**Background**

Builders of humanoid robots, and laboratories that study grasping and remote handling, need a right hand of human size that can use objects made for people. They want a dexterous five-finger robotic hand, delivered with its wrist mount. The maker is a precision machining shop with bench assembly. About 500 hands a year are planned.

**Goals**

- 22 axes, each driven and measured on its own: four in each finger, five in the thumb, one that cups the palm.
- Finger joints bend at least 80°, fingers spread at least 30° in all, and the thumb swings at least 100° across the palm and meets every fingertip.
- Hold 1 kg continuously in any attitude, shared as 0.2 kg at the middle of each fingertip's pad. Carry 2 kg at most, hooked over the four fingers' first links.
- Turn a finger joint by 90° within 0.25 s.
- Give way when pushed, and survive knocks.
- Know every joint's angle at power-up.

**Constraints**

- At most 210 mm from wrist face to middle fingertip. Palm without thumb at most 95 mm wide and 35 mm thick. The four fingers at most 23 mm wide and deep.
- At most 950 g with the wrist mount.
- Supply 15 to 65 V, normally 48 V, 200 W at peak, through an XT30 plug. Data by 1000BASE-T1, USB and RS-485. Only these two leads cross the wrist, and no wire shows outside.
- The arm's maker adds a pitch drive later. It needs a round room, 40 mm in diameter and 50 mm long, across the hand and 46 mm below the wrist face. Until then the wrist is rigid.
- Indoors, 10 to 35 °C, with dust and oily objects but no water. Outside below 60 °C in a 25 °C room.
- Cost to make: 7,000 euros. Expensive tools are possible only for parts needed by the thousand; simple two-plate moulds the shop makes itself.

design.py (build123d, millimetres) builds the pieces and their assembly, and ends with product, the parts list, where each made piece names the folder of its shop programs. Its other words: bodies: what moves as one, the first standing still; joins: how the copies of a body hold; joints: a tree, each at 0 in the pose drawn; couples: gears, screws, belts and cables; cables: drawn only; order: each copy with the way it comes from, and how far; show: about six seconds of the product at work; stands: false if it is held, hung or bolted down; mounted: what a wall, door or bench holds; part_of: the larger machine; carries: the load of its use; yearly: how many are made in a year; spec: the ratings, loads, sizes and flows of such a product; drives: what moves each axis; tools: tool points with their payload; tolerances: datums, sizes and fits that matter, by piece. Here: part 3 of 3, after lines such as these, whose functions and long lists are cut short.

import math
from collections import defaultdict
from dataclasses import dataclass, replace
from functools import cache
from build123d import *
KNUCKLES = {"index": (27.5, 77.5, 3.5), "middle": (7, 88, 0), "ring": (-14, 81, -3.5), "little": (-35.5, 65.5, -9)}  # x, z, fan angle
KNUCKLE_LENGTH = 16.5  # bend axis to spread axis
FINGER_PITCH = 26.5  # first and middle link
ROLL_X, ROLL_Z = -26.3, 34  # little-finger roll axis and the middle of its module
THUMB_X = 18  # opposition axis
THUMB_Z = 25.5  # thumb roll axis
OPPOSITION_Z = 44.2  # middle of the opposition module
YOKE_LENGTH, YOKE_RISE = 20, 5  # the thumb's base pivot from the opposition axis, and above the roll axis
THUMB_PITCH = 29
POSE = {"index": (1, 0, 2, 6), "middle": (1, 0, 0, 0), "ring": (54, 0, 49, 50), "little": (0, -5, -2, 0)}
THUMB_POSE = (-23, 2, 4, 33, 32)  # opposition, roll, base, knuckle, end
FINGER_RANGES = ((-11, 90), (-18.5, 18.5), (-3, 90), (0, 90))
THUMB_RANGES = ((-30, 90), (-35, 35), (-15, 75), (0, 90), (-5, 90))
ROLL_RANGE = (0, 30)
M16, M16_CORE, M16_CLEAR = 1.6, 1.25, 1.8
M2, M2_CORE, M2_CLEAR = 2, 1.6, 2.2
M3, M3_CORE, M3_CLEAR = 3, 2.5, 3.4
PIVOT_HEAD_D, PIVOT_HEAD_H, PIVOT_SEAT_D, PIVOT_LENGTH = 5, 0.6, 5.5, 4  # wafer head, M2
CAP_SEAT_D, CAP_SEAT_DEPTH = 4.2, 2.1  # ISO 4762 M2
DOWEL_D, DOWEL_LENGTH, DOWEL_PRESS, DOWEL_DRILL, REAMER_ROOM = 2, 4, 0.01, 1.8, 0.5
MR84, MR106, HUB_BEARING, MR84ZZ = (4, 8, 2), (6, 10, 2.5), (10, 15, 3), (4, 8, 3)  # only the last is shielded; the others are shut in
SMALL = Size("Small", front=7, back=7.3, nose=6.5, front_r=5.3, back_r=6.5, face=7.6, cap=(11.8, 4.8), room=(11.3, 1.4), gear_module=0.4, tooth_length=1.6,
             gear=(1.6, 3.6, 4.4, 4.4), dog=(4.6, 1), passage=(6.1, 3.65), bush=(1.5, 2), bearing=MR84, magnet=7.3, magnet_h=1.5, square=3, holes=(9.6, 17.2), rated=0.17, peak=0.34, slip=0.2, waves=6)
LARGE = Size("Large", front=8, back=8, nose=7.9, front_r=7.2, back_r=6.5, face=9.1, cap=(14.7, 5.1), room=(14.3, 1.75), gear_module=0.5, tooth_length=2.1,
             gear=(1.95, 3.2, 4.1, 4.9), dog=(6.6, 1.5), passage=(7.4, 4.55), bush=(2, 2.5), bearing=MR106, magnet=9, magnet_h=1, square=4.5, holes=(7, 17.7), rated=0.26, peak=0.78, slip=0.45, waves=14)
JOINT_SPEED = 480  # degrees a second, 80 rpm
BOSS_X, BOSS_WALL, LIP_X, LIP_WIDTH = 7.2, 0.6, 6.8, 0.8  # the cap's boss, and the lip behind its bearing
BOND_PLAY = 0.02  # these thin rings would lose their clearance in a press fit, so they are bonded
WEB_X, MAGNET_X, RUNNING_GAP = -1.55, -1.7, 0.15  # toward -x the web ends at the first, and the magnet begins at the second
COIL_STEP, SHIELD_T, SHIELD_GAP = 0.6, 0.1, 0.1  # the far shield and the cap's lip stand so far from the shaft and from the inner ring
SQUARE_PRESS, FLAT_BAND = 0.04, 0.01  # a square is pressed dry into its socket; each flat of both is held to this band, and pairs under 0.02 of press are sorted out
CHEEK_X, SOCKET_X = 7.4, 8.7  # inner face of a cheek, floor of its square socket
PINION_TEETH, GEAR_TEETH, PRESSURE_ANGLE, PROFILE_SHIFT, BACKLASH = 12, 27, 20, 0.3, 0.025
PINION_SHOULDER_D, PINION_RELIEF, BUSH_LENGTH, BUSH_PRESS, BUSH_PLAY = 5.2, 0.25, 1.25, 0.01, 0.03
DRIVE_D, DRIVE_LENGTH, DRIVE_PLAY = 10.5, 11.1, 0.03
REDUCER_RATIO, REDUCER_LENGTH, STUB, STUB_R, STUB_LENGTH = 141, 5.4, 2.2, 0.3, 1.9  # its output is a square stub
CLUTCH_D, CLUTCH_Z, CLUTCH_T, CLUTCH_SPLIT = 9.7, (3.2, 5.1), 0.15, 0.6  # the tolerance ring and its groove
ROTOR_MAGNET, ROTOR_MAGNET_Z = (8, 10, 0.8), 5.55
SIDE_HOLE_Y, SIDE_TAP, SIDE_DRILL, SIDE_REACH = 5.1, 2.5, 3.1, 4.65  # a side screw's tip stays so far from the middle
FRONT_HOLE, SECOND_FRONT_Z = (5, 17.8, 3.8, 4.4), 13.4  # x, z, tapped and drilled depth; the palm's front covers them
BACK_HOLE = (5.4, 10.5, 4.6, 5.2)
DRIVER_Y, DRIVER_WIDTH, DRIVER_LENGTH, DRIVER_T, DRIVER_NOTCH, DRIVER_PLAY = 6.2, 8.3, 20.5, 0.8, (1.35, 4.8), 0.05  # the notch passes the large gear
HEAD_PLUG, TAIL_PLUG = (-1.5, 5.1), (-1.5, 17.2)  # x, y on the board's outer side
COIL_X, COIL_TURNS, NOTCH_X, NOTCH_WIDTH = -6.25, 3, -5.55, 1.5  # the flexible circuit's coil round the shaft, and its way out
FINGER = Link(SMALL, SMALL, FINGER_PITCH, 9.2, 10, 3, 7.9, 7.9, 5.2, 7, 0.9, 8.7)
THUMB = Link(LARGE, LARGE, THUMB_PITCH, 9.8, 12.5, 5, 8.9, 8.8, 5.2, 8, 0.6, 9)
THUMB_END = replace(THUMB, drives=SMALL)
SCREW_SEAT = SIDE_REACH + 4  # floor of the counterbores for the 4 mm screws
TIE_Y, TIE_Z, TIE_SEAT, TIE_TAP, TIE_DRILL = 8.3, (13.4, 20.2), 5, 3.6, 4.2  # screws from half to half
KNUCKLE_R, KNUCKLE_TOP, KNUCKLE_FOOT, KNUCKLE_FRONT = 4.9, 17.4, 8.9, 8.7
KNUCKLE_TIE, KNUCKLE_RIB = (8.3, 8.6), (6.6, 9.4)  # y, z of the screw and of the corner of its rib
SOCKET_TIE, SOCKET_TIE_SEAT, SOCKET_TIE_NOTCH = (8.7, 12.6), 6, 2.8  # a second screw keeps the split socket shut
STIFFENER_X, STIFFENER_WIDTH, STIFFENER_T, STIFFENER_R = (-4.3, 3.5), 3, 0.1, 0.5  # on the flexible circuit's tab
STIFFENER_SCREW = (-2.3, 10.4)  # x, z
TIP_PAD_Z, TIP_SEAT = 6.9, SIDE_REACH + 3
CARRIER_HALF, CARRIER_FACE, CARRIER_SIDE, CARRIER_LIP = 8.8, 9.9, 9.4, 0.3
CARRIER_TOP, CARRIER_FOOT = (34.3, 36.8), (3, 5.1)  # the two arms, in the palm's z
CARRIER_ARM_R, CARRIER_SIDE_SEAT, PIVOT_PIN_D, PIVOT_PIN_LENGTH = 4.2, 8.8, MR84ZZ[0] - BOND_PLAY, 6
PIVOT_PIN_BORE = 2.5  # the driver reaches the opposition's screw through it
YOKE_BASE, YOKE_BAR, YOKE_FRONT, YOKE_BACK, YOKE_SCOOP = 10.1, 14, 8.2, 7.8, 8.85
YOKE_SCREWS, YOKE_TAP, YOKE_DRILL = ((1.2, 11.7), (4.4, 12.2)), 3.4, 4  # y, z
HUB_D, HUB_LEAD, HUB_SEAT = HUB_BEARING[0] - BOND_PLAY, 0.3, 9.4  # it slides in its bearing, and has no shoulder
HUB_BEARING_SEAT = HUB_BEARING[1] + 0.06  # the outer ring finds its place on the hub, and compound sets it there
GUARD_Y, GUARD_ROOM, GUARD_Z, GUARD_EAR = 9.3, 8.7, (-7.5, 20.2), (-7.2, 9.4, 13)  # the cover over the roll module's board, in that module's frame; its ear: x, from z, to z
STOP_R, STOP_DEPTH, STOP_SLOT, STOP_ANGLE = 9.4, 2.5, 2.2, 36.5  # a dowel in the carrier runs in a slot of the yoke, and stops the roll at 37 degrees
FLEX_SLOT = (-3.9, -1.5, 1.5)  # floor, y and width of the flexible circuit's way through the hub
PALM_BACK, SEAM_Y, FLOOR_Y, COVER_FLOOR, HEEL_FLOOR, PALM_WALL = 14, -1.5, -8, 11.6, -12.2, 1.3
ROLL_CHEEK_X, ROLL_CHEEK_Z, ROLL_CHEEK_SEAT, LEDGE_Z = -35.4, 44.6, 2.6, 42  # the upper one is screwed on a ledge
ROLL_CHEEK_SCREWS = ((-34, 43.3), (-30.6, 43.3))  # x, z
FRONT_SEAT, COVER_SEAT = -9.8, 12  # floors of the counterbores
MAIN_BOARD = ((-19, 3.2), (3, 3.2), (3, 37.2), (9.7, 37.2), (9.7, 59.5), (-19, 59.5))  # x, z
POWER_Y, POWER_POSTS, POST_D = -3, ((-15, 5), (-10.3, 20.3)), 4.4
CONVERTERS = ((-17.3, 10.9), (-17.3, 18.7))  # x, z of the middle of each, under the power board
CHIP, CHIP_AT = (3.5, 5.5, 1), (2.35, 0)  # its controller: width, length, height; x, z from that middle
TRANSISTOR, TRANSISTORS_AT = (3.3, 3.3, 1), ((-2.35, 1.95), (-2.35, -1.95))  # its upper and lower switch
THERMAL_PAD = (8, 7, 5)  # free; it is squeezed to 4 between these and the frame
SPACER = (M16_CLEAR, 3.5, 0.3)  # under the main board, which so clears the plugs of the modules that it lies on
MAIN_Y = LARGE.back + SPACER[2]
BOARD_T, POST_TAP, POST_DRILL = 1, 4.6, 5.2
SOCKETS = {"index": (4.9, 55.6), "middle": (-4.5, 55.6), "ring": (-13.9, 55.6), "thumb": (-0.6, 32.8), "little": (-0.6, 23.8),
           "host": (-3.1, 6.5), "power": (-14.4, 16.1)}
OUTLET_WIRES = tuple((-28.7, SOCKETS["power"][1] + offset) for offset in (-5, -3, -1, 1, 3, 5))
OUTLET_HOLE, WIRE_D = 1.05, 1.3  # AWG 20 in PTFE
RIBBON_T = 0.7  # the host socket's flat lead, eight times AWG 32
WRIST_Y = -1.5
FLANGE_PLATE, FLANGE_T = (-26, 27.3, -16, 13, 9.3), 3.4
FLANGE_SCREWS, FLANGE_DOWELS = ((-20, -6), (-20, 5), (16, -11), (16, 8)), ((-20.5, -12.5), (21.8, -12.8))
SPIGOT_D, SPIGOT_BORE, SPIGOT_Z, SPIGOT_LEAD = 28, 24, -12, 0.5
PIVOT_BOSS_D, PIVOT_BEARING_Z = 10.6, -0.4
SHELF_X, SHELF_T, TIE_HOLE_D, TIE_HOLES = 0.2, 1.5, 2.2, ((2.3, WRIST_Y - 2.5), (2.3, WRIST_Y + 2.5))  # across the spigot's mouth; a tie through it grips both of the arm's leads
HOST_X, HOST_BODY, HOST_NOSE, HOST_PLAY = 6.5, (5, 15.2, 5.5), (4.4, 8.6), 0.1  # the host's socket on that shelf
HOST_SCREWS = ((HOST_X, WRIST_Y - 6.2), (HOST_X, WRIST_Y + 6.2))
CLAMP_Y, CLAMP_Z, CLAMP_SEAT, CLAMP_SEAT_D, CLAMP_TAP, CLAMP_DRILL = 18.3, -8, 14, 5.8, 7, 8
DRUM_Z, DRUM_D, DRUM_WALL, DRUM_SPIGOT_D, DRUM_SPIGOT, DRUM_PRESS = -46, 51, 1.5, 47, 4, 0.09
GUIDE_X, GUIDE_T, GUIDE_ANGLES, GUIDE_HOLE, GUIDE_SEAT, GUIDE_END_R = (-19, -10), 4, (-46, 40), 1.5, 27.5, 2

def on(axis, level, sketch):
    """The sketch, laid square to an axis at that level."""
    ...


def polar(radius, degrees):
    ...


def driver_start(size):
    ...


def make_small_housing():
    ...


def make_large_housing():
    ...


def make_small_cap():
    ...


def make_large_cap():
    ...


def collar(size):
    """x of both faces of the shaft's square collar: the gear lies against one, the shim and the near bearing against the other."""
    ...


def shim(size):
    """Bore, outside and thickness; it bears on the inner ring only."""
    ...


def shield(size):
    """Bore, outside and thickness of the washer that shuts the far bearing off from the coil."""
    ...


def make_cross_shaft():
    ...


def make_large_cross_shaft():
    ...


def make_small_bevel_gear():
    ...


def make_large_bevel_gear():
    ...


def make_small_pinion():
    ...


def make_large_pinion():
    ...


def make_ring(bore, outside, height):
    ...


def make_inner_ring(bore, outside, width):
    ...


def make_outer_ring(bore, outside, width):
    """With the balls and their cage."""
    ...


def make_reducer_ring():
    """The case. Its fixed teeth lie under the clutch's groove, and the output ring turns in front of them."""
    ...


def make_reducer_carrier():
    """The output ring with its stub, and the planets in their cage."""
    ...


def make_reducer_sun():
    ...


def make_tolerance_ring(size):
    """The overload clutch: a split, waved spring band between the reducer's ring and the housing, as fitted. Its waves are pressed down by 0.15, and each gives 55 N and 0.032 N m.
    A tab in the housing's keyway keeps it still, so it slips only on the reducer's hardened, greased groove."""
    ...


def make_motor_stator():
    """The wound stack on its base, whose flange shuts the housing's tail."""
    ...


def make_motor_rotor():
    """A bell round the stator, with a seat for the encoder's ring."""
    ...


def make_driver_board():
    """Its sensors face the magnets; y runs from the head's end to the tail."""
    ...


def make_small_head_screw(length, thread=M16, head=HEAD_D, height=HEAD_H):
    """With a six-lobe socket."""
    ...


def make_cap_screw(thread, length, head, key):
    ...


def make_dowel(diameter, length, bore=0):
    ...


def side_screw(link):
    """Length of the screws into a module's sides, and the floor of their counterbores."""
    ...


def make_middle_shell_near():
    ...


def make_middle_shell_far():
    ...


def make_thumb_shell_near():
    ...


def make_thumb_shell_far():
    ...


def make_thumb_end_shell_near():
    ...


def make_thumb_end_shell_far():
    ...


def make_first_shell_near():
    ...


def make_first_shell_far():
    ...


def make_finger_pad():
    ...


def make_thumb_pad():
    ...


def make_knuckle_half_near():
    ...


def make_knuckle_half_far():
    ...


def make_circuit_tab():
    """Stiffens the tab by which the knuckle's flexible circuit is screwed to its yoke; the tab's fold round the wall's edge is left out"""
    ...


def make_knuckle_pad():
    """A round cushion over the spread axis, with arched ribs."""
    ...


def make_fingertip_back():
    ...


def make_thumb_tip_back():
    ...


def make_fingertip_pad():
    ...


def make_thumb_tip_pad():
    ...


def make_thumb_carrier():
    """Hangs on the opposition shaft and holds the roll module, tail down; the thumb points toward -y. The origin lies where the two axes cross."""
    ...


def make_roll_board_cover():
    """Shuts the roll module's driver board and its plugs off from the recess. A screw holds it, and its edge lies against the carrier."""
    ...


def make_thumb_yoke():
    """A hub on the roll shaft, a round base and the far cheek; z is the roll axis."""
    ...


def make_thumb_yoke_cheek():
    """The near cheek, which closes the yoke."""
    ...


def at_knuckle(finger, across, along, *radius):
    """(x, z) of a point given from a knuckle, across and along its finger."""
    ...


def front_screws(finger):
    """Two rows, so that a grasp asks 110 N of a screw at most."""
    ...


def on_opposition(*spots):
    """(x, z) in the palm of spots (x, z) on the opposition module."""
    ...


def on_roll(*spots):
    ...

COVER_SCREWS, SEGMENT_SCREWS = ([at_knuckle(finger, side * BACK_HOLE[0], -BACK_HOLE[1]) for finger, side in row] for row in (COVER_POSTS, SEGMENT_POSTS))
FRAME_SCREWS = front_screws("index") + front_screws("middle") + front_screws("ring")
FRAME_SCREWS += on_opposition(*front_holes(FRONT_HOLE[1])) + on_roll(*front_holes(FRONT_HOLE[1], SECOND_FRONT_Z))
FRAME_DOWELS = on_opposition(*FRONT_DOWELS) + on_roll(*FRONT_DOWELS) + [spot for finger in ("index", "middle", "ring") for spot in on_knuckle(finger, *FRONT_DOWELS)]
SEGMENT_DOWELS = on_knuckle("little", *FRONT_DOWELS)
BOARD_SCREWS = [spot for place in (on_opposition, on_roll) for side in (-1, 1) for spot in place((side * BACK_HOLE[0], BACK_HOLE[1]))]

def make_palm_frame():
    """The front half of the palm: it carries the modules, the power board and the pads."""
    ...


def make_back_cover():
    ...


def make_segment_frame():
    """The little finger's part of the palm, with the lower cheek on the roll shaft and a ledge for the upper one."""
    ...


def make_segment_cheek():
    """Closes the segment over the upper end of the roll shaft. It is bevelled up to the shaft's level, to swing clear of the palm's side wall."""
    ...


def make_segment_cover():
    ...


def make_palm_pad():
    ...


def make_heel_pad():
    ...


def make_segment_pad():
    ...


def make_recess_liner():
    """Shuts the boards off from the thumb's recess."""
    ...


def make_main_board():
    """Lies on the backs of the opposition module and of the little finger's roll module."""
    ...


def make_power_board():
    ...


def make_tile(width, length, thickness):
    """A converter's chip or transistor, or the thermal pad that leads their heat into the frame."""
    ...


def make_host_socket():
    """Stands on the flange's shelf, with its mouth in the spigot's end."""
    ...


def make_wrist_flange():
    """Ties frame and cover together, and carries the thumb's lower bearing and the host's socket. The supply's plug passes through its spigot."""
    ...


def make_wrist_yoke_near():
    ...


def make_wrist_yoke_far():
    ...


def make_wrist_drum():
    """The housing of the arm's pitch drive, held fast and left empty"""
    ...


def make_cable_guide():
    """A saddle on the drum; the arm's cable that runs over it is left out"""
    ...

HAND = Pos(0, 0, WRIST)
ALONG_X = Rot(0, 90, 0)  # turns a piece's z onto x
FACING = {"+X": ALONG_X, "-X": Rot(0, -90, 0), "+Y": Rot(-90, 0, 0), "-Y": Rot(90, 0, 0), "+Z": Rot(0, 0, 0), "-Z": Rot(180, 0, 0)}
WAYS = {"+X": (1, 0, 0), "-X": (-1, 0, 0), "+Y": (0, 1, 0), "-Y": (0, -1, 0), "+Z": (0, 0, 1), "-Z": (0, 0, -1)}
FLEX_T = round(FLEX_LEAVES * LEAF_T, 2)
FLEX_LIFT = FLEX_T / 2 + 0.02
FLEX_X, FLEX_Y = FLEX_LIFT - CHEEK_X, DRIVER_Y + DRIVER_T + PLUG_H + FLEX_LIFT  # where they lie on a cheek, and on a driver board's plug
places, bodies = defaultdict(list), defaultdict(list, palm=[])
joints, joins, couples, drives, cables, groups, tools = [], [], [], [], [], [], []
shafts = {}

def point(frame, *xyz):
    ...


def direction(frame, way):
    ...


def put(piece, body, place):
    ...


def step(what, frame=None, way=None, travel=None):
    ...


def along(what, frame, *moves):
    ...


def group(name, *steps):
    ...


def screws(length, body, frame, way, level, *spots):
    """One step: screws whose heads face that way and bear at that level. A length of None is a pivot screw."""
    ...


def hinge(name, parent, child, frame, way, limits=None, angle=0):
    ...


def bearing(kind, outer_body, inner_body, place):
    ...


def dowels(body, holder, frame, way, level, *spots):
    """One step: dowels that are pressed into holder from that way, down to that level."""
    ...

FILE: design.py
def module(joint, size, frame, case, output, sense, angle):
    """One joint module at frame, its housing on the body case and its shaft on the body output.
    sense: +1 if the shaft turns forward about the module's x when the joint does."""
    kind, pinion_body, rotor_body, ratio = size.name, f"{joint} pinion", f"{joint} rotor", -sense * GEAR_TEETH / PINION_TEETH
    across, drive, meshed = frame * ALONG_X, frame * Pos(0, 0, size.face), Rot(0, 0, ratio * angle)
    shaft_kind, bearing_kind = ("Cross shaft", "Bearing") if size is SMALL else ("Large cross shaft", "Large bearing")
    shell, lid = put(f"{kind} housing", case, frame), put(f"{kind} cap", case, across)
    shaft, gear = (put(piece, output, across * Rot(0, 0, sense * angle)) for piece in (shaft_kind, f"{kind} bevel gear"))
    magnet = put(f"{kind} output magnet", output, across * Pos(0, 0, MAGNET_X - size.magnet_h))
    far, near = (bearing(bearing_kind, case, output, across * Pos(0, 0, x - size.bearing[2])) for x in (size.far_bearing, LIP_X))
    spacer = put(f"{kind} shim", output, across * Pos(0, 0, collar(size)[1]))
    guard = put(f"{kind} bearing shield", case, across * Pos(0, 0, size.coil_room[1] - SHIELD_T))
    small_wheel, bush = put(f"{kind} pinion", pinion_body, frame * meshed), put(f"{kind} bush", case, frame * Pos(0, 0, size.passage[1] - BUSH_LENGTH))
    neck = bearing("Bearing", case, pinion_body, drive * Pos(0, 0, -MR84[2]))
    ring, carrier, sun = put("Reducer ring", case, drive), put("Reducer carrier", pinion_body, drive * meshed), put("Reducer sun", rotor_body, drive)
    clutch = put(f"{kind} tolerance ring", case, drive)
    stator, rotor = put("Motor stator", case, drive), put("Motor rotor", rotor_body, drive)
    rotor_magnet = put("Rotor encoder magnet", rotor_body, drive * Pos(0, 0, ROTOR_MAGNET_Z))
    board = put("Driver board", case, frame * Pos(0, DRIVER_Y + DRIVER_T, driver_start(size)) * FACING["-Y"])
    shafts[joint] = shaft

    hinge(pinion_body, case, pinion_body, frame, "+Z")
    hinge(rotor_body, case, rotor_body, frame, "+Z")
    couples.append({"follows": pinion_body, "drive": joint, "ratio": ratio, "between": [small_wheel, gear]})
    couples.append({"follows": rotor_body, "drive": pinion_body, "ratio": REDUCER_RATIO, "between": [sun, carrier], "unit": True})
    drives.append({"joint": joint, "by": [stator, rotor], "rated": size.rated, "peak": size.peak, "speed": JOINT_SPEED, "brake": False})
    # The "glue" in a module is a medium retaining compound that parts cold; a module is exchanged as a whole.
    # Each bevel pair is lapped, put together dry, and shimmed to 0.05 of backlash. Then gear room, bush and reducer get a synthetic EP grease, and the cap is bonded.
    # Each clutch is turned in its housing with a torque gauge, and its ring is chosen by grade to slip within 10 % of its setting.
    joins.extend([*([piece, shaft, "glue"] for piece in (gear, magnet, far[1], near[1])), *([piece, shell, "glue"] for piece in (lid, far[0], guard, neck[0], stator, board)),
                  [near[0], lid, "glue"], [neck[1], small_wheel, "glue"], [small_wheel, carrier, "glue"], [sun, rotor, "glue"], [rotor_magnet, rotor, "glue"],
                  [bush, shell, "press"], [clutch, ring, "press"], [clutch, shell, "press"], [board, stator, "solder"]])

    wheel = group(f"{joint} shaft", step(shaft), step(gear, frame, "-X", 14), step(spacer, frame, "+X", 6))
    bearing_cap = group(f"{joint} cap", step(lid), step(near, frame, "-X", 3))
    input_wheel = group(f"{joint} pinion", step(small_wheel), step(neck, frame, "+Z", 3))
    reducer = group(f"{joint} reducer", step([ring, carrier, sun]), step(clutch) | {"in_place": "opened"})
    motor = group(f"{joint} motor", step([stator, rotor]), step(rotor_magnet, frame, "-Z", 3))
    return group(f"{joint} module", step(shell), step(bush, frame, "+Z", 18), step(wheel, frame, "+X", 17), step(bearing_cap, frame, "+X", 5),
                 step(magnet, frame, "-X", 8), step(far, frame, "-X", 7), step(guard, frame, "-X", 5), step(input_wheel, frame, "+Z", 18), step(reducer, frame, "+Z", 14),
                 step(motor, frame, "+Z", 8), step(board, frame, "+Y", 3))


def press(joint, *sockets):
    """A shaft's squares are pressed into their sockets, so the link has no play that the encoder can't see, and comes off again."""
    joins.extend([shafts[joint], socket, "press"] for socket in sockets)


def route(body, frame, *stations):
    """Points (x, y, z, direction) of a cable's way, in a frame."""
    return [[body, point(frame, *s[:3]), direction(frame, s[3])] for s in stations]


def flex(*routes):
    cables.append({"d": FLEX_T, "finish": "black plastic", "through": [station for part in routes for station in part]})


def backward(stations):
    return [[body, at, [-v for v in way]] for body, at, way in reversed(stations)]


def coil(size, case, output, frame, lead):
    """Goes on from the stations lead: over the far cheek to the shaft, where it is taped; round it like a clock spring; through the notch to the driver board's first plug.
    It has two to three turns, 39 mm at least. Each leaf bends by itself, so a quarter turn of the joint strains its copper by 0.1 % at most: over ten million strokes."""
    _, y, z = (frame.inverse() * Pos(*lead[-1][1])).position
    inner, outer = size.bearing[0] / 2 + FLEX_LIFT + 0.05, size.coil_room[0] / 2 - FLEX_LIFT - 0.2
    sweep = 360 * COIL_TURNS - (math.degrees(math.atan2(y, z)) + 60) % 360
    count = round(sweep / 45)

    def station(x, radius, angle, inward=0):
        (z, y), (dz, dy) = polar(radius, angle), polar(1, angle + 90 + inward)
        return x, y, z, (0, dy, dz)

    turns = [station(COIL_X, inner + (outer - inner) * k / count, sweep * (k / count - 1)) for k in range(count + 1)]
    x, plug = HEAD_PLUG
    return (lead + route(output, frame, station(FLEX_X, inner + 0.7, -sweep - 45, 40), *turns[:count // 2])
            + route(case, frame, *turns[count // 2:], (COIL_X, FLEX_Y - 1.4, outer, "+Y"), (COIL_X + 1.4, FLEX_Y, outer, "+X"), (x, FLEX_Y, driver_start(size) + plug, "+X")))


def from_tail(size, body, frame):
    """From the driver board's second plug."""
    x, plug = TAIL_PLUG
    return route(body, frame, (x, FLEX_Y, driver_start(size) + plug, "+Z"), (x, FLEX_Y, size.tail - 1.2, "+Z"))


def through_link(size, body, frame):
    """Inside a straight link, from its driver board to the far cheek."""
    return from_tail(size, body, frame) + route(body, frame, (-3.6, FLEX_Y - 0.3, size.tail + 1.3, "-X"), (-6, FLEX_Y - 0.7, size.tail + 1.5, (-1, -0.4, 0.1)),
                                                (FLEX_X, 5.2, size.tail + 2.4, (0, -0.7, 0.7)))


def wire(diameter, colour, *stations):
    cables.append({"d": diameter, "finish": f"{colour} plastic", "through": route("palm", HAND, *stations)})


def palm_wiring():
    """From the power board and the host's socket to the main board, and on to the five digits."""
    plug_y, edge = MAIN_Y + BOARD_T + 1, MAIN_BOARD[1][0]
    for (x, z), colour in zip(OUTLET_WIRES, ["red"] * 3 + ["black"] * 3):
        level, bend = MAIN_Y - 1, 4.4
        wire(WIRE_D, colour, (x, POWER_Y + BOARD_T, z, "+Y"), (x, level - bend, z, "+Y"), (x + bend, level, z, "+X"), (SOCKETS["power"][0] - 3, level, z, "+X"))
    x, z = SOCKETS["host"]
    wire(RIBBON_T, "grey", (HOST_X, WRIST_Y, SPIGOT_Z + SHELF_T + HOST_BODY[2], "+Z"), (2, 2.5, -1.5, (-1, 1, 0.1)), (x, MAIN_Y - 1.5, z - 3.5, "+Z"))

    aside, plug = TAIL_PLUG[0], driver_start(LARGE) + TAIL_PLUG[1]
    for digit in ("index", "middle", "ring"):  # back over the module, and into the socket from above
        x, z = SOCKETS[digit]
        pads, turn = at_knuckle(digit, -aside, -plug), at_knuckle(digit, -aside, 2.4 - plug)
        across = [(x + 3, plug_y, z + 6.5, "-X")] if digit == "index" else [(turn[0], plug_y, pads[1], "-Z")]
        flex(route("palm", HAND, (pads[0], FLEX_Y, pads[1], "+Z"), (turn[0], (FLEX_Y + plug_y) / 2, turn[1], (-1, 1, 0) if digit == "index" else "+Y"), *across, (x, plug_y, z + 2, "-Z")))
    for digit, place, way in (("thumb", on_opposition, -1), ("little", on_roll, 1)):  # under the board, and round its edge
        (x, z), ((start, level), (tail, _)) = SOCKETS[digit], place((aside, plug), (aside, LARGE.tail))
        flex(route("palm", HAND, (start, FLEX_Y, level, (way, 0, 0)), (tail, FLEX_Y, level, (way, 0, 0)), (tail + 1.6 * way, FLEX_Y, level - 3, "-Z"), (edge - 2, FLEX_Y, z, "+X"),
                   (edge, FLEX_Y, z, "+X"), (edge + 1.3, (FLEX_Y + plug_y) / 2, z, "+Y"), (edge, plug_y, z, "-X"), (x + 2, plug_y, z, "-X")))


def tip(digit, kind, parent, frame, limits, angle, side):
    """The last link: a module between its back and its pad."""
    body = f"{digit} tip"
    hinge(f"{digit} end", parent, body, frame, "+X", limits, angle)
    unit = module(f"{digit} end", SMALL, frame, body, parent, -1, angle)
    back, pad = put(f"{kind} back", body, frame), put(f"{kind} pad", body, frame)
    joins.append([pad, back, "glue"])
    tools.append({"on": pad, "at": point(frame, 0, -9, 16), "payload_kg": 0.2})
    return [step(unit), step(back, frame, "+Y", 6), screws(3, body, frame, "+X" if side > 0 else "-X", side * TIP_SEAT, *((SIDE_HOLE_Y, z) for z in SMALL.holes)),
            step(pad, frame, "-Y", 16)]


def straight_link(joint, link, kind, parent, body, frame, limits, angle, beyond):
    """Two halves close over a module and over the shaft of the joint beyond. Gives the steps for the first half, for the module, and for the rest."""
    near, far = ("-X", "+X") if link.module is LARGE else ("+X", "-X")
    hinge(joint, parent, body, frame, "+X", limits, angle)
    unit = module(joint, link.module, frame, body, parent, -1, angle)
    halves = [put(f"{kind} shell {side}", body, frame) for side in ("near", "far")]
    pad = put("Thumb pad" if link.module is LARGE else "Finger pad", body, frame)
    joins.extend([pad, half, "glue"] for half in halves)
    press(beyond, *halves)
    rest, (length, seat) = [step(halves[1], frame, far, 10)], side_screw(link)
    for way in (near, far):
        sign = WAYS[way][0]
        rest.append(screws(length, body, frame, way, sign * seat, *((SIDE_HOLE_Y, z) for z in link.module.holes)))
        if link.module is LARGE:
            rest.append(screws(None, body, frame, way, sign * FINGER.half, (0, link.pitch)))
    return step(halves[0], frame, near, 10), step(unit, frame, far, 12), rest + [step(pad, frame, "-Y", 14)]


def finger(digit, parent):
    """A finger with its knuckle module, built from the tip inward. Gives its group and the frame of its seat in the palm."""
    (x, z, fan), angles = KNUCKLES[digit], POSE[digit]
    seat = HAND * Pos(x, 0, z) * Rot(0, fan, 0)
    knuckle = seat * Rot(angles[0], 0, 0)
    first = knuckle * Pos(0, 0, KNUCKLE_LENGTH) * Rot(0, angles[1], 0)
    middle = first * Pos(0, 0, FINGER_PITCH) * Rot(angles[2], 0, 0)
    end = middle * Pos(0, 0, FINGER_PITCH) * Rot(angles[3], 0, 0)
    standing, turned_module = seat * Rot(0, 180, 0), first * Rot(0, 0, 90)
    yoke, inner, outer = (f"{digit} {link}" for link in ("yoke", "first link", "middle link"))

    hinge(f"{digit} knuckle", parent, yoke, seat, "+X", FINGER_RANGES[0], angles[0])
    hinge(f"{digit} spread", yoke, inner, first, "+Y", FINGER_RANGES[1], angles[1])
    bend_unit = module(f"{digit} knuckle", LARGE, standing, parent, yoke, -1, angles[0])
    spread_unit = module(f"{digit} spread", SMALL, turned_module, inner, yoke, -1, angles[1])
    steps = tip(digit, "Fingertip", outer, end, FINGER_RANGES[3], angles[3], -1)
    half, unit, rest = straight_link(f"{digit} middle", FINGER, "Middle", inner, outer, middle, FINGER_RANGES[2], angles[2], f"{digit} end")
    steps += [half, unit, *rest]

    near, far, pad = (put(piece, inner, first) for piece in ("First shell near", "First shell far", "Finger pad"))
    joins.extend([pad, half, "glue"] for half in (near, far))
    press(f"{digit} middle", near, far)
    steps += [step(near, first, "+X", 12), step(spread_unit, first, "-X", 12), step(far, first, "-X", 12),
              screws(8, inner, first, "-X", -TIE_SEAT, *((TIE_Y, at) for at in TIE_Z)),
              screws(4, inner, first, "+Y", SCREW_SEAT, *((-SIDE_HOLE_Y, at) for at in SMALL.holes)), step(pad, first, "-Y", 14)]

    near, far, pad = (put(piece, yoke, knuckle) for piece in ("Knuckle half near", "Knuckle half far", "Knuckle pad"))
    joins.extend([pad, half, "glue"] for half in (near, far))
    press(f"{digit} spread", near, far)
    press(f"{digit} knuckle", near, far)
    steps += [step(near, knuckle, "+X", 12), step(bend_unit, knuckle, "-X", 12), along(far, knuckle, (-2, 0, 0), (-10, 0, -0.7)),
              screws(None, yoke, knuckle, "+X", FINGER.half, (0, 0)), screws(None, yoke, knuckle, "-X", -FINGER.half, (0, 0)),
              screws(8, yoke, knuckle, "-X", -TIE_SEAT, KNUCKLE_TIE), screws(8, yoke, knuckle, "-X", -SOCKET_TIE_SEAT, SOCKET_TIE),
              screws(None, yoke, knuckle, "+Y", FINGER.back - PIVOT_HEAD_H, (0, KNUCKLE_LENGTH)),
              step(put("Circuit tab", yoke, knuckle * Pos(0, -KNUCKLE_FRONT, STIFFENER_SCREW[1]) * FACING["-Y"]), knuckle, "-Y", 3),
              screws(1.6, yoke, knuckle, "-Y", -KNUCKLE_FRONT - STIFFENER_T, STIFFENER_SCREW), step(pad, knuckle, "-Y", 14)]

    flex(coil(SMALL, f"{digit} tip", outer, end, through_link(SMALL, outer, middle)))
    flex(coil(SMALL, outer, inner, middle, from_tail(SMALL, inner, turned_module) + route(inner, first, (FLEX_X, TAIL_PLUG[0], SMALL.tail + 1.3, "+Z"))))
    wall, level = -FLEX_X, KNUCKLE_FOOT + 1.4  # one circuit has both coils of the knuckle: it runs along the yoke's front wall and down its cheek
    flex(backward(coil(SMALL, inner, yoke, turned_module, route(yoke, knuckle, (3, FLEX_X, level + 1, (-1, 0, 0.7))))),
         coil(LARGE, parent, yoke, standing, route(yoke, knuckle, (wall - 1, FLEX_X, level, "+X"), (wall, FLEX_X + 1, level, "+Y"), (wall, -3.2, 6.5, (0, 0.5, -0.9)))))
    return group(f"{digit} finger", *steps), seat


def seated(digit, seat):
    """A finger slides down between its brackets, and is set on its two dowels."""
    return along(digit, seat, (0, DOWEL_LENGTH / 2 + 0.3, 0), (0, 0, 16))


def little_segment():
    """The part of the palm that rolls, with the little finger on it."""
    axis = HAND * Pos(ROLL_X, 0, ROLL_Z)
    hinge("little roll", "palm", "segment", axis, "+Z", ROLL_RANGE)
    lying = axis * Rot(0, 90, 0)
    unit = module("little roll", LARGE, lying, "palm", "segment", -1, 0)
    frame, cheek, cover, pad = (put(piece, "segment", HAND) for piece in ("Segment frame", "Segment cheek", "Segment cover", "Segment pad"))
    joins.append([pad, frame, "glue"])
    press("little roll", frame, cheek)
    digit, seat = finger("little", "segment")
    flex(coil(LARGE, "palm", "segment", lying, from_tail(LARGE, "segment", seat * Rot(0, 180, 0))
              + route("segment", axis, (-3.4, FLEX_Y - 0.3, 9.6, "-Z"), (-2.4, 5.8, -FLEX_X, (0.3, -1, 0)))))
    return group("little segment", step(frame), along(unit, HAND, (0, 0, 1.3), (0, 16, 0)), along(cheek, HAND, (0, 0, 1.3), (0, 12, 0)), screws(10, "segment", HAND, "+Y", ROLL_CHEEK_SEAT, *ROLL_CHEEK_SCREWS),
                 dowels("segment", frame, HAND, "+Y", FLOOR_Y - DOWEL_LENGTH / 2, *SEGMENT_DOWELS), seated(digit, seat), screws(5, "segment", HAND, "-Y", FRONT_SEAT, *front_screws("little")), step(pad, HAND, "-Y", 4),
                 step(cover, HAND, "+Y", 14), screws(8, "segment", HAND, "+Y", COVER_SEAT, *SEGMENT_SCREWS))


def thumb():
    """Gives the group that stays inside the palm, and the steps that mount the rest from outside. The first link is closed last, over its plugs."""
    angles = THUMB_POSE
    lying = HAND * Pos(THUMB_X, 0, OPPOSITION_Z) * Rot(0, -90, 0)
    carrier = HAND * Pos(THUMB_X, 0, THUMB_Z) * Rot(0, 0, angles[0])
    hanging = carrier * Rot(0, 0, -90) * Rot(0, 180, 0)
    yoke = carrier * Rot(90, 0, 0) * Rot(0, 0, 180 + angles[1])
    base = yoke * Pos(0, -YOKE_RISE, YOKE_LENGTH) * Rot(angles[2], 0, 0)
    knuckle = base * Pos(0, 0, THUMB_PITCH) * Rot(angles[3], 0, 0)
    end = knuckle * Pos(0, 0, THUMB_PITCH) * Rot(angles[4], 0, 0)

    hinge("thumb opposition", "palm", "thumb carrier", carrier, "+Z", THUMB_RANGES[0], angles[0])
    hinge("thumb roll", "thumb carrier", "thumb yoke", yoke, "+Z", THUMB_RANGES[1], angles[1])
    opposition_unit = module("thumb opposition", LARGE, lying, "palm", "thumb carrier", 1, angles[0])
    roll_unit = module("thumb roll", LARGE, hanging, "thumb carrier", "thumb yoke", -1, angles[1])
    block = put("Thumb carrier", "thumb carrier", carrier)
    pin = put("Pivot pin", "thumb carrier", carrier * Pos(0, 0, CARRIER_FOOT[1] - THUMB_Z - PIVOT_PIN_LENGTH))
    hub_bearing = bearing("Hub bearing", "thumb carrier", "thumb yoke", yoke * Pos(0, 0, CARRIER_FACE - HUB_BEARING[2]))
    joins.extend([[pin, block, "glue"], [hub_bearing[0], block, "glue"]])
    press("thumb opposition", block)
    fork, cheek, guard = put("Thumb yoke", "thumb yoke", yoke), put("Thumb yoke cheek", "thumb yoke", yoke), put("Roll board cover", "thumb carrier", hanging)
    x, z = FRONT_HOLE[:2]
    # The yoke goes on before the roll module is screwed tight, so hub and shaft line the module and the hub's bearing up.
    inside_palm = group("thumb base", step(block), step(opposition_unit, carrier, "+Z", 3), screws(None, "thumb carrier", carrier, "-Z", CARRIER_TOP[0] - THUMB_Z, (0, 0)),
                        step(pin, carrier, "-Z", 4), dowels("thumb carrier", block, carrier, "-Y", STOP_DEPTH - CARRIER_FACE, (0, STOP_R)),
                        step(hub_bearing, carrier, "-Y", 4), step(roll_unit, carrier, "+Y", 16),
                        step(fork, yoke, "+Z", 14), screws(None, "thumb yoke", yoke, "+Z", HUB_SEAT, (0, 0)),
                        screws(4, "thumb carrier", carrier, "-X", -CARRIER_SIDE_SEAT, (-x, -z), (x, -z)),
                        screws(3, "thumb carrier", carrier, "-Y", -TIP_SEAT, (SIDE_HOLE_Y, -LARGE.holes[1])),
                        step(guard, hanging, "+Y", 4), screws(5, "thumb carrier", hanging, "+Y", GUARD_Y, (-BACK_HOLE[0], BACK_HOLE[1])))

    steps = tip("thumb", "Thumb tip", "thumb second link", end, THUMB_RANGES[4], angles[4], 1)
    half, unit, rest = straight_link("thumb knuckle", THUMB_END, "Thumb end", "thumb first link", "thumb second link", knuckle, THUMB_RANGES[3], angles[3], "thumb end")
    outer_links = group("thumb", *steps, half, unit, *rest)
    half, unit, rest = straight_link("thumb base", THUMB, "Thumb", "thumb yoke", "thumb first link", base, THUMB_RANGES[2], angles[2], "thumb knuckle")
    press("thumb roll", fork)
    press("thumb base", fork, cheek)
    mount = [along(unit["put"][0], yoke, (-1.5, 0, 0), (0, 0, 20)), step(cheek, yoke, "-X", 4),
             screws(4, "thumb yoke", yoke, "-X", -SCREW_SEAT, *YOKE_SCREWS), screws(None, "thumb yoke", yoke, "-X", -FINGER.half, (-YOKE_RISE, YOKE_LENGTH)),
             half, along(outer_links, knuckle, (1.5, 0, 0), (0, 14, 14)), *rest]

    flex(coil(SMALL, "thumb tip", "thumb second link", end, through_link(LARGE, "thumb second link", knuckle)))
    flex(coil(LARGE, "thumb second link", "thumb first link", knuckle, through_link(LARGE, "thumb first link", base)))
    floor, y, _ = FLEX_SLOT  # one circuit has the coils of roll and base: it runs through the yoke's slot
    flex(backward(coil(LARGE, "thumb carrier", "thumb yoke", hanging, route("thumb yoke", yoke, (floor - 0.5, y, SOCKET_X, "-Z")))),
         coil(LARGE, "thumb first link", "thumb yoke", base, route("thumb yoke", yoke, (floor - 0.6, y, CARRIER_FACE, "+Z"), (floor - 1.9, y, YOKE_BASE + 1, "-X"),
                                                                   (FLEX_X, y, YOKE_BASE + 2.5, "+Z"))))
    back, arm = LARGE.back + FLEX_LIFT, OPPOSITION_Z - THUMB_Z + FLEX_X  # up the roll module's back, onto the carrier's upper arm
    flex(coil(LARGE, "palm", "thumb carrier", lying, route("thumb carrier", hanging, (TAIL_PLUG[0], FLEX_Y, driver_start(LARGE) + TAIL_PLUG[1], "-Z"), (2, back, 12, "-Z"), (2, back, -2, "-Z"))
              + route("thumb carrier", carrier, (7.4, 2, 8.5, (-0.3, 0, 1)), (5.2, 1.6, arm, (-1, -0.2, 0)))))
    return inside_palm, mount


def whole_hand():
    """The last steps of the order."""
    frame, cover, liner, flange = (put(piece, "palm", HAND) for piece in ("Palm frame", "Back cover", "Recess liner", "Wrist flange"))
    pads = [put(piece, "palm", HAND) for piece in ("Palm pad", "Heel pad")]
    chips = [put(piece, "palm", HAND * Pos(x + u, POWER_Y, z + v)) for x, z in CONVERTERS
             for piece, (u, v) in (("Converter chip", CHIP_AT), *(("Converter transistor", at) for at in TRANSISTORS_AT))]
    fillers = [put("Thermal pad", "palm", HAND * Pos(x, FLOOR_Y + THERMAL_PAD[2], z)) for x, z in CONVERTERS]
    spacers = [put("Board spacer", "palm", HAND * Pos(x, LARGE.back, z) * FACING["+Y"]) for x, z in BOARD_SCREWS]
    main, power = (put(piece, "palm", HAND * Pos(0, y, 0) * Rot(0, 0, 180) * FACING["-Y"]) for piece, y in (("Main board", MAIN_Y), ("Power board", POWER_Y)))
    foot_bearing = bearing("Foot bearing", "palm", "thumb carrier", HAND * Pos(THUMB_X, 0, PIVOT_BEARING_Z))  # its outer ring floats in the flange
    joins.extend([[pad, frame, "glue"] for pad in pads] + [[liner, frame, "glue"], [foot_bearing[1], "Pivot pin-1", "glue"]]
                 + [[chip, power, "solder"] for chip in chips] + [[filler, frame, "glue"] for filler in fillers] + [[spacer, main, "glue"] for spacer in spacers])
    converter = group("power board", step(power), step(chips, HAND, "-Y", 3))
    controller = group("main board", step(main), step(spacers, HAND, "-Y", 3))
    # The socket's lead is plugged into the main board, through the base wall, before the flange goes on.
    foot = group("flange", step(flange), step(put("Host socket", "palm", HAND), HAND, "+Z", 16), screws(4, "palm", HAND, "-Z", SPIGOT_Z, *HOST_SCREWS))

    fingers = [finger(digit, "palm") for digit in ("index", "middle", "ring")]
    segment = little_segment()
    thumb_base, thumb_mount = thumb()
    flange_screws = [put("Flange screw, thread lock", "palm", HAND * Pos(x, y, CAP_SEAT_DEPTH - FLANGE_T) * FACING["-Z"]) for x, y in FLANGE_SCREWS]

    drum_axis = HAND * Pos(0, WRIST_Y, DRUM_Z)
    drum, guide = put("Wrist drum", "palm", drum_axis * ALONG_X * Rot(0, 0, 90)), put("Cable guide", "palm", drum_axis)
    yokes = [put(f"Wrist yoke {side}", "palm", HAND) for side in ("near", "far")]
    clamp_screws = [put("Yoke screw", "palm", HAND * Pos(CLAMP_SEAT, WRIST_Y + way * CLAMP_Y, CLAMP_Z) * ALONG_X) for way in (-1, 1)]
    joins.extend([[yoke, flange, "clamp"] for yoke in yokes] + [[drum, yoke, "press"] for yoke in yokes])
    # The arm's leads are plugged in at the spigot's end and tied to its shelf, and then the yoke closes on it from both sides.
    wrist = group("wrist", step(drum), step(guide, HAND, "+Z", 6), screws(5, "palm", drum_axis, "+Z", GUIDE_SEAT, (sum(GUIDE_X) / 2, 0)), step(yokes[1], HAND, "-X", 8))

    return [step(frame), dowels("palm", frame, HAND, "+Y", FLOOR_Y - DOWEL_LENGTH / 2, *FRAME_DOWELS), dowels("palm", frame, HAND, "-Z", DOWEL_LENGTH / 2, *FLANGE_DOWELS),
            step(thumb_base, HAND, "+Y", 22), step(segment, HAND, "+Y", 22), *(seated(digit, seat) for digit, seat in fingers),
            screws(5, "palm", HAND, "-Y", FRONT_SEAT, *FRAME_SCREWS), step(pads, HAND, "-Y", 10),
            step([liner, *fillers], HAND, "+Y", 22), step(converter, HAND, "+Y", 14), screws(5, "palm", HAND, "+Y", POWER_Y + BOARD_T, *POWER_POSTS),
            step(controller, HAND, "+Y", 6), screws(5, "palm", HAND, "+Y", MAIN_Y + BOARD_T, *BOARD_SCREWS),
            step(cover, HAND, "+Y", 16), screws(8, "palm", HAND, "+Y", COVER_SEAT, *COVER_SCREWS),
            step(foot_bearing, HAND, "-Z", 5), step(foot, HAND, "-Z", 6), step(flange_screws, HAND, "-Z", 10), *thumb_mount,
            step(wrist, HAND, "-X", 30), step(yokes[0], HAND, "+X", 30), step(clamp_screws, HAND, "+X", 40)]


last_steps = whole_hand()
palm_wiring()


def copies(piece, shape):
    return [place * shape for place in places[piece]]


if __name__ == "__main__":
    assembly = Compound(children=[
        *copies("Small housing", make_small_housing()),  # Small housing
        *copies("Small cap", make_small_cap()),  # Small cap
        *copies("Small bevel gear", make_small_bevel_gear()),  # Small bevel gear
        *copies("Small pinion", make_small_pinion()),  # Small pinion
        *copies("Small bush", make_ring(SMALL.bush[0], SMALL.bush[1] + BUSH_PRESS, BUSH_LENGTH)),  # Small bush
        *copies("Small output magnet", make_ring(SMALL.bearing[0], SMALL.magnet, SMALL.magnet_h)),  # Small output magnet
        *copies("Small tolerance ring", make_tolerance_ring(SMALL)),  # Small tolerance ring
        *copies("Small shim", make_ring(*shim(SMALL))),  # Small shim
        *copies("Small bearing shield", make_ring(*shield(SMALL))),  # Small bearing shield
        *copies("Large housing", make_large_housing()),  # Large housing
        *copies("Large cap", make_large_cap()),  # Large cap
        *copies("Large bevel gear", make_large_bevel_gear()),  # Large bevel gear
        *copies("Large pinion", make_large_pinion()),  # Large pinion
        *copies("Large bush", make_ring(LARGE.bush[0], LARGE.bush[1] + BUSH_PRESS, BUSH_LENGTH)),  # Large bush
        *copies("Large output magnet", make_ring(LARGE.bearing[0], LARGE.magnet, LARGE.magnet_h)),  # Large output magnet
        *copies("Large tolerance ring", make_tolerance_ring(LARGE)),  # Large tolerance ring
        *copies("Large shim", make_ring(*shim(LARGE))),  # Large shim
        *copies("Large bearing shield", make_ring(*shield(LARGE))),  # Large bearing shield
        *copies("Cross shaft", make_cross_shaft()),  # Cross shaft
        *copies("Large cross shaft", make_large_cross_shaft()),  # Large cross shaft
        *copies("Reducer ring", make_reducer_ring()),  # Reducer ring
        *copies("Reducer carrier", make_reducer_carrier()),  # Reducer carrier
        *copies("Reducer sun", make_reducer_sun()),  # Reducer sun
        *copies("Rotor encoder magnet", make_ring(*ROTOR_MAGNET)),  # Rotor encoder magnet
        *copies("Bearing outer ring", make_outer_ring(*MR84)),  # Bearing outer ring
        *copies("Bearing inner ring", make_inner_ring(*MR84)),  # Bearing inner ring

        *copies("Large bearing outer ring", make_outer_ring(*MR106)),  # Large bearing outer ring
        *copies("Large bearing inner ring", make_inner_ring(*MR106)),  # Large bearing inner ring
        *copies("Hub bearing outer ring", make_outer_ring(*HUB_BEARING)),  # Hub bearing outer ring
        *copies("Hub bearing inner ring", make_inner_ring(*HUB_BEARING)),  # Hub bearing inner ring
        *copies("Foot bearing outer ring", make_outer_ring(*MR84ZZ)),  # Foot bearing outer ring
        *copies("Foot bearing inner ring", make_inner_ring(*MR84ZZ)),  # Foot bearing inner ring
        *copies("Motor stator", make_motor_stator()),  # Motor stator
        *copies("Motor rotor", make_motor_rotor()),  # Motor rotor
        *copies("Driver board", make_driver_board()),  # Driver board
        *copies("Fingertip back", make_fingertip_back()),  # Fingertip back
        *copies("Fingertip pad", make_fingertip_pad()),  # Fingertip pad
        *copies("Middle shell near", make_middle_shell_near()),  # Middle shell near
        *copies("Middle shell far", make_middle_shell_far()),  # Middle shell far
        *copies("First shell near", make_first_shell_near()),  # First shell near
        *copies("First shell far", make_first_shell_far()),  # First shell far
        *copies("Finger pad", make_finger_pad()),  # Finger pad
        *copies("Knuckle half near", make_knuckle_half_near()),  # Knuckle half near
        *copies("Knuckle half far", make_knuckle_half_far()),  # Knuckle half far
        *copies("Circuit tab", make_circuit_tab()),  # Circuit tab
        *copies("Knuckle pad", make_knuckle_pad()),  # Knuckle pad
        *copies("Thumb tip back", make_thumb_tip_back()),  # Thumb tip back
        *copies("Thumb tip pad", make_thumb_tip_pad()),  # Thumb tip pad
        *copies("Thumb shell near", make_thumb_shell_near()),  # Thumb shell near
        *copies("Thumb shell far", make_thumb_shell_far()),  # Thumb shell far
        *copies("Thumb end shell near", make_thumb_end_shell_near()),  # Thumb end shell near
        *copies("Thumb end shell far", make_thumb_end_shell_far()),  # Thumb end shell far
        *copies("Thumb pad", make_thumb_pad()),  # Thumb pad
        *copies("Thumb yoke", make_thumb_yoke()),  # Thumb yoke
        *copies("Thumb yoke cheek", make_thumb_yoke_cheek()),  # Thumb yoke cheek
        *copies("Thumb carrier", make_thumb_carrier()),  # Thumb carrier
        *copies("Roll board cover", make_roll_board_cover()),  # Roll board cover
        *copies("Palm frame", make_palm_frame()),  # Palm frame
        *copies("Back cover", make_back_cover()),  # Back cover
        *copies("Segment frame", make_segment_frame()),  # Segment frame
        *copies("Segment cheek", make_segment_cheek()),  # Segment cheek
        *copies("Segment cover", make_segment_cover()),  # Segment cover
        *copies("Palm pad", make_palm_pad()),  # Palm pad
        *copies("Heel pad", make_heel_pad()),  # Heel pad
        *copies("Segment pad", make_segment_pad()),  # Segment pad
        *copies("Recess liner", make_recess_liner()),  # Recess liner
        *copies("Main board", make_main_board()),  # Main board
        *copies("Power board", make_power_board()),  # Power board
        *copies("Wrist flange", make_wrist_flange()),  # Wrist flange
        *copies("Wrist yoke near", make_wrist_yoke_near()),  # Wrist yoke near
        *copies("Wrist yoke far", make_wrist_yoke_far()),  # Wrist yoke far
        *copies("Wrist drum", make_wrist_drum()),  # Wrist drum
        *copies("Cable guide", make_cable_guide()),  # Cable guide
        *copies("Converter chip", make_tile(*CHIP)),  # Converter chip
        *copies("Converter transistor", make_tile(*TRANSISTOR)),  # Converter transistor
        *copies("Thermal pad", make_tile(*THERMAL_PAD)),  # Thermal pad
        *copies("Board spacer", make_ring(*SPACER)),  # Board spacer
        *copies("Host socket", make_host_socket()),  # Host socket
        *copies("Pivot pin", make_dowel(PIVOT_PIN_D, PIVOT_PIN_LENGTH, PIVOT_PIN_BORE)),  # Pivot pin
        *copies("Dowel", make_dowel(DOWEL_D + DOWEL_PRESS, DOWEL_LENGTH)),  # Dowel
        *copies("Screw M1.6x1.6, thread lock", make_small_head_screw(1.6)),  # Screw M1.6x1.6, thread lock
        *copies("Screw M1.6x3, thread lock", make_small_head_screw(3)),  # Screw M1.6x3, thread lock
        *copies("Screw M1.6x4, thread lock", make_small_head_screw(4)),  # Screw M1.6x4, thread lock
        *copies("Screw M1.6x4.5, thread lock", make_small_head_screw(4.5)),  # Screw M1.6x4.5, thread lock
        *copies("Screw M1.6x5, thread lock", make_small_head_screw(5)),  # Screw M1.6x5, thread lock
        *copies("Screw M1.6x8, thread lock", make_small_head_screw(8)),  # Screw M1.6x8, thread lock
        *copies("Screw M1.6x10, thread lock", make_small_head_screw(10)),  # Screw M1.6x10, thread lock
        *copies("Pivot screw, thread lock", make_small_head_screw(PIVOT_LENGTH, M2, PIVOT_HEAD_D, PIVOT_HEAD_H)),  # Pivot screw, thread lock
        *copies("Flange screw, thread lock", make_cap_screw(M2, 4, head=3.8, key=1.5)),  # Flange screw, thread lock
        *copies("Yoke screw", make_cap_screw(M3, 20, head=5.5, key=2.5)),  # Yoke screw
    ])


# ================================================================ product
ALLOY, STRONG_ALLOY, SILVER, BLACK = "aluminium 6061-T6", "aluminium 7075-T6", "aluminium", "#1b1b1d anodised"


def made(piece, material=ALLOY, finish=SILVER, **more):
    return {piece: {"folder": piece.split(",")[0].lower().replace(" ", "_"), "material": material, "finish": finish, **more}}


def bought(piece, name, grams, material="steel", finish="steel", **more):
    return {piece: {"bought": name, "material": material, "finish": finish, "grams": grams, **more}}


def thread(male, d, pitch, start, end):
    return {"male": male, "d": d, "pitch": pitch, "from": list(start), "to": list(end)}


def module_pieces(size, finish):
    kind, (bore, outside) = size.name, size.bush
    return (made(f"{kind} housing", finish=finish) | made(f"{kind} cap", finish=finish)
            | made(f"{kind} bevel gear", "case-hardening steel 16MnCr5", "steel") | made(f"{kind} pinion", "case-hardening steel 16MnCr5", "steel")
            | bought(f"{kind} bush", f"solid bronze bush CuSn8 {bore} x {outside} x {BUSH_LENGTH}, for 40 MPa in grease", 0.02, "phosphor bronze", "bronze")
            | bought(f"{kind} shim", "shim washer {} x {:g} x {}, from a set of 0.02 to 0.2 in steps of 0.02".format(*shim(size)), 0.007, "stainless spring steel 301", "stainless steel")
            | bought(f"{kind} bearing shield", "shim washer {} x {} x {}".format(*shield(size)), 0.04, "stainless steel 304", "stainless steel")
            | bought(f"{kind} output magnet", f"NdFeB ring magnet {size.magnet} x {size.bearing[0]} x {size.magnet_h}, 4 poles, radially magnetised, N42SH", 0.33 if size is SMALL else 0.27, finish="nickel")
            | bought(f"{kind} tolerance ring", f"tolerance ring with tab and {size.waves} waves, for a {CLUTCH_D} shaft in a {DRIVE_D} bore, graded to slip at {size.slip} N m", 0.07,
                     "stainless spring steel 301", "stainless steel", flexible=True))


# Reducer and motor are bought as made to order for the module
# The reducer has one set of planets: a sun of 12, four stepped planets of 18 and 17, a fixed ring of 48 and an output ring of 47, all of module 0.16 and 1.9 wide.
# The torque passes through inner meshes only: a large joint's peak puts 24 N on a planet, 820 MPa on its flanks and 340 on its roots; 0.5 N m put 960 and 470.
# 141 x 27 / 12 = 317 to 1, at 70 %: the motor's 1.2 and 3.6 mN m give 0.27 and 0.8 N m. A small module's driver allows 0.25 and 0.49 A, for 0.17 and 0.34 N m.
MOTOR = "brushless outer-rotor motor, stator 8 x 3 mm, 12 V, 6.5 ohm, 1.2 mN m at 0.38 A rated, 3.6 mN m at 1.13 A for 2 s"
REDUCER = f"planetary reducer 10.5 mm, compound (3K) with four stepped planets, {REDUCER_RATIO}:1, hardened, back-drivable, 0.5 N m peak"
RUBBER = {"material": "rubber NBR", "finish": "#55555a rubber"}
pieces = module_pieces(SMALL, SILVER) | module_pieces(LARGE, "#55565a anodised")
pieces |= made("Cross shaft", "alloy steel 42CrMo4", "blackened steel") | made("Large cross shaft", "alloy steel 42CrMo4", "blackened steel")
pieces |= bought("Reducer ring", REDUCER, 1.0) | bought("Reducer carrier", REDUCER, 1.3) | bought("Reducer sun", REDUCER, 0.02)
pieces |= bought("Motor stator", MOTOR, 1.5, finish="blackened steel") | bought("Motor rotor", MOTOR, 0.9)
pieces |= bought("Rotor encoder magnet", "NdFeB ring magnet 10 x 8 x 0.8, 12 poles, radially magnetised, N42SH", 0.17, finish="nickel")
for kind, name, grams in (("Bearing", "ball bearing MR84, open, greased, 4 x 8 x 2", (0.26, 0.1)), ("Large bearing", "ball bearing MR106, open, greased, 6 x 10 x 2.5", (0.4, 0.2)),
                          ("Hub bearing", "ball bearing 6700, open, greased, 10 x 15 x 3", (0.9, 0.5)), ("Foot bearing", "ball bearing MR84ZZ, shielded, 4 x 8 x 3", (0.4, 0.16))):
    pieces |= bought(f"{kind} outer ring", name, grams[0]) | bought(f"{kind} inner ring", name, grams[1])
for piece in ("Fingertip back", "Thumb tip back", "Palm frame", "Back cover", "Segment cover", "Wrist flange", "Wrist yoke near", "Wrist yoke far", "Wrist drum", "Cable guide"):
    pieces |= made(piece)
for piece in ("Knuckle half near", "Knuckle half far", "Thumb shell near", "Thumb shell far", "Thumb end shell near", "Thumb end shell far",
              "Middle shell near", "Middle shell far", "First shell near", "First shell far", "Segment frame", "Segment cheek"):  # a shaft's square is pressed into them
    pieces |= made(piece, STRONG_ALLOY)
for piece in ("Thumb carrier", "Thumb yoke", "Thumb yoke cheek"):
    pieces |= made(piece, STRONG_ALLOY, BLACK)
for piece in ("Fingertip pad", "Thumb tip pad", "Finger pad", "Thumb pad", "Knuckle pad", "Palm pad", "Heel pad", "Segment pad"):
    pieces |= made(piece, **RUBBER)
for piece in ("Driver board", "Main board", "Power board"):
    pieces |= made(piece, "FR4", "black plastic")
pieces |= made("Roll board cover", finish=BLACK) | made("Recess liner", "PA12", "black plastic") | made("Circuit tab", "stainless steel 304", "blackened steel")
for length in (1.6, 3, 4, 4.5, 5, 8, 10):
    pieces |= bought(f"Screw M1.6x{length}, thread lock", f"JCIS 10-70 No. 0 pan head screw M1.6x{length}", round(0.015 * length + 0.015, 2), "stainless steel", "stainless steel",
                     threads=[thread(True, M16, 0.35, (0, 0, 0), (0, 0, -length))])
pieces |= bought("Pivot screw, thread lock", "wafer head screw M2x4, head 5 x 0.6", 0.17, "stainless steel", "stainless steel", threads=[thread(True, M2, 0.4, (0, 0, 0), (0, 0, -PIVOT_LENGTH))])
pieces |= {"Flange screw, thread lock": {"bought": "ISO4762 M2x4"}, "Yoke screw": {"bought": "ISO4762 M3x20"}}
pieces |= bought("Pivot pin", f"ground steel dowel sleeve {PIVOT_PIN_D} x {PIVOT_PIN_BORE} x {PIVOT_PIN_LENGTH}", 0.35)
pieces |= bought("Dowel", f"dowel pin {DOWEL_D} m6 x {DOWEL_LENGTH}, hardened", 0.1)
pieces |= bought("Converter chip", "LM5148 step-down controller, 80 V, VQFN-24 (RGY) 3.5 x 5.5", 0.06, "bakelite", "black plastic")
pieces |= bought("Converter transistor", "BUK9M23-80EX MOSFET, 80 V 20 mohm, logic level, LFPAK33", 0.04, "bakelite", "black plastic")
pieces |= bought("Thermal pad", "self-adhesive thermal pad {} x {} x {}, 12 W/mK".format(*THERMAL_PAD), 0.85, "silicone", "#8fa6c4 rubber")
pieces |= bought("Board spacer", "spacer washer {} x {} x {}".format(*SPACER), 0.02, "stainless steel 304", "stainless steel")
pieces |= bought("Host socket", "8-way keyed panel socket with latch, two rows at 1.25, on a 30 mm lead with a JST SH plug", 0.9, "PBT-GF30", "black plastic",
                 threads=[thread(False, M16, 0.35, (*spot, SPIGOT_Z + SHELF_T), (*spot, SPIGOT_Z + SHELF_T + HOST_BODY[2])) for spot in HOST_SCREWS])


def socket(size, axis, origin, side, u=0, v=0, over=0):
    """The four flats of a socket for the shaft of a module that stands at origin along the axis, or of that shaft's square."""
    half, level = (size.square + over) / 2, origin + side * (CHEEK_X + SOCKET_X) / 2
    flats = (Pos(on(axis, level, Vertex(u + du, v + dv, 0)).center()) for du, dv in ((half, 0), (-half, 0), (0, half), (0, -half)))
    return [{"at": point(flat, 0, 0, 0), "place": FLAT_BAND} for flat in flats]


sockets = {"Thumb carrier": socket(LARGE, "Z", OPPOSITION_Z - THUMB_Z, -1), "Thumb yoke cheek": socket(LARGE, "X", 0, -1, -YOKE_RISE, YOKE_LENGTH),
           "Thumb yoke": socket(LARGE, "Z", 0, 1) + socket(LARGE, "X", 0, 1, -YOKE_RISE, YOKE_LENGTH),
           "Segment frame": socket(LARGE, "Z", ROLL_Z, -1, ROLL_X), "Segment cheek": socket(LARGE, "Z", ROLL_Z, 1, ROLL_X)}
for kind, size, near, z in (("Middle shell", SMALL, 1, FINGER_PITCH), ("First shell", SMALL, 1, FINGER_PITCH), ("Knuckle half", LARGE, 1, 0),
                            ("Thumb shell", LARGE, -1, THUMB_PITCH), ("Thumb end shell", SMALL, -1, THUMB_PITCH)):
    sockets |= {f"{kind} near": socket(size, "X", 0, near, 0, z), f"{kind} far": socket(size, "X", 0, -near, 0, z)}
sockets |= {piece: [flat for side in (-1, 1) for flat in socket(size, "Z", 0, side, over=SQUARE_PRESS)] for piece, size in (("Cross shaft", SMALL), ("Large cross shaft", LARGE))}


def seat(*xyz, size="H7"):
    return {"at": [round(v, 3) for v in xyz], "size": size}


def plane(*xyz, band=0.02):
    return {"at": [round(v, 3) for v in xyz], "place": band}


fits = defaultdict(list, sockets)
fits["Thumb yoke"].append(seat(HUB_D / 2, 0, CARRIER_FACE - 1, size="js8"))  # milled: 0.001 to 0.03 of play in the bearing's bore
fits["Thumb carrier"] += [seat(HUB_BEARING_SEAT / 2, 1 - CARRIER_FACE, 0), plane(-LARGE.front, 0, -12)]
for size, shaft in ((SMALL, "Cross shaft"), (LARGE, "Large cross shaft")):  # what the shim has to make up for, and the seats of the wheels and the clutch
    fits[f"{size.name} housing"] += [plane(size.cap[1], -(size.cap[0] + size.room[0]) / 4, 0), plane(0, -(MR84[1] + size.passage[0]) / 4, size.face - MR84[2]),
                                     seat(size.cap[1] + 1, -size.cap[0] / 2, 0), seat(size.far_bearing - 1, -(size.bearing[1] + BOND_PLAY) / 2, 0),
                                     seat((DRIVE_D + DRIVE_PLAY) / 2, 0, size.face + 2)]
    fits[f"{size.name} cap"] += [plane((size.bearing[1] - LIP_WIDTH) / 2, 0, LIP_X), seat((size.bearing[1] + BOND_PLAY) / 2, 0, LIP_X - 1)]
    fits[shaft] += [plane(*polar(size.middle / 2 + 0.2, 45), level) for level in collar(size)]


def move(seconds, **digits):
    angles = {}
    for digit, values in digits.items():
        names = ("opposition", "roll", "base", "knuckle", "end") if digit == "thumb" else ("knuckle", "spread", "middle", "end")
        drawn = THUMB_POSE if digit == "thumb" else POSE[digit]
        angles |= {f"{digit} {name}": value - start for name, value, start in zip(names, values, drawn)}
        if digit == "little":
            angles["little roll"] = values[4]
    return {"move": angles, "seconds": seconds}


product = {
    "name": "Dexterous five-finger robot hand",
    "yearly": 500,
    "pieces": pieces,
    "bodies": dict(bodies),
    "joins": joins,  # the pads' "glue" is a tape that peels off, to reach the screws under them
    "joints": joints,
    "couples": couples,
    "drives": drives,
    "tools": tools,  # five fingertips share the hand's rated 1 kg
    # Supply: 15 to 65 V, 200 W at peak, through the XT30 plug on the power board, its 15 A fuse and its soft-start switch, both in the plus lead.
    # Motor rail: 12 V, 16 A, from the power board's two interleaved 8 A converters over six AWG 20 wires to the main board's 18 A socket,
    # and through a fuse to a 5 A socket for each digit. At peak a finger takes 2.6 A, the little finger 3.7 A and the thumb 5 A; all at rating take 6.5 A.
    # Logic: 3.3 V and 1 V from regulators on the main board, behind a diode and a store; 3.3 V from a regulator on each driver board.
    # Each motor is soldered into its own driver board, whose bridge bears 5 A. The same board carries the joint's two encoders, and limits the winding's heat by its current.
    # Held at rating, a large joint loses 0.9 W and a small one 0.4 W; with its boards the hand then loses 20 W, and warms by 28 K.
    # Flexible circuits with a plug at each end chain 12 V, ground and a one-wire bus from board to board, with a coil round each shaft.
    # Their 12 V and ground have 0.1 mm2 each: the thumb's 5 A warm them by 14 K in the 2 s allowed, and lift its tip's ground by 0.2 V. The fuses are of 2.5, 3 and 4 A.
    # Host: Ethernet, USB and RS-485 at the latching 8-way socket in the spigot's end. Its ground has a resistor and a fuse of its own, which keep the motors' current out of it.
    # There are no brakes, fans or touch sensors. The robot's stop button cuts the supply; if commands stop, a watchdog puts the joints into damping.
    "cables": cables,
    "order": groups + last_steps,
    "show": [
        move(1.2, index=(0, 12, 0, 0), middle=(0, 2, 0, 0), ring=(0, -6, 0, 0), little=(0, -14, 0, 0, 0), thumb=(75, 10, 25, 5, 5)),  # open
        move(1.2, index=(53, 0, 44, 26), middle=(10, 0, 10, 5), ring=(5, 0, 5, 5), little=(0, -5, 0, 0, 0), thumb=(5, -3, 19, 22, 15)),  # pinch
        move(0.8, index=(5, 0, 5, 5), middle=(5, 0, 5, 5), ring=(0, 0, 0, 0), little=(54, 1, 36, 32, 15), thumb=(-17, 10, 11, 22, 17)),  # thumb to little finger
        move(0.6, little=(0, -5, 0, 0, 0), thumb=(55, 12, 10, 10, 10)),
        move(1.2, index=(65, 0, 75, 55), middle=(65, 0, 75, 55), ring=(65, 0, 75, 55), little=(65, -5, 75, 55, 0), thumb=(55, 12, 20, 15, 20)),  # grasp
        move(0.8, index=(1, 0, 2, 6), middle=(2, 0, 0, 0), ring=(20, 0, 20, 20), little=(0, -5, -2, 0, 0), thumb=(20, 2, 5, 20, 20)),
        move(0.8, ring=POSE["ring"], thumb=THUMB_POSE),
    ],
    "carries": [{"on": [f"Finger pad-{k}" for k in (2, 4, 6, 8)], "newtons": 20, "way": [0, 1, 0]}],  # its greatest load, 2 kg on the first links
    "tolerances": {piece: {"general": "ISO 2768-fH", "features": features} for piece, features in fits.items()},
    "stands": False,
    "mounted": ["Wrist drum-1"],
    "part_of": "humanoid robot's arm",
    "spec": {"grams": 860, "volts": 48, "watts": 200},
}
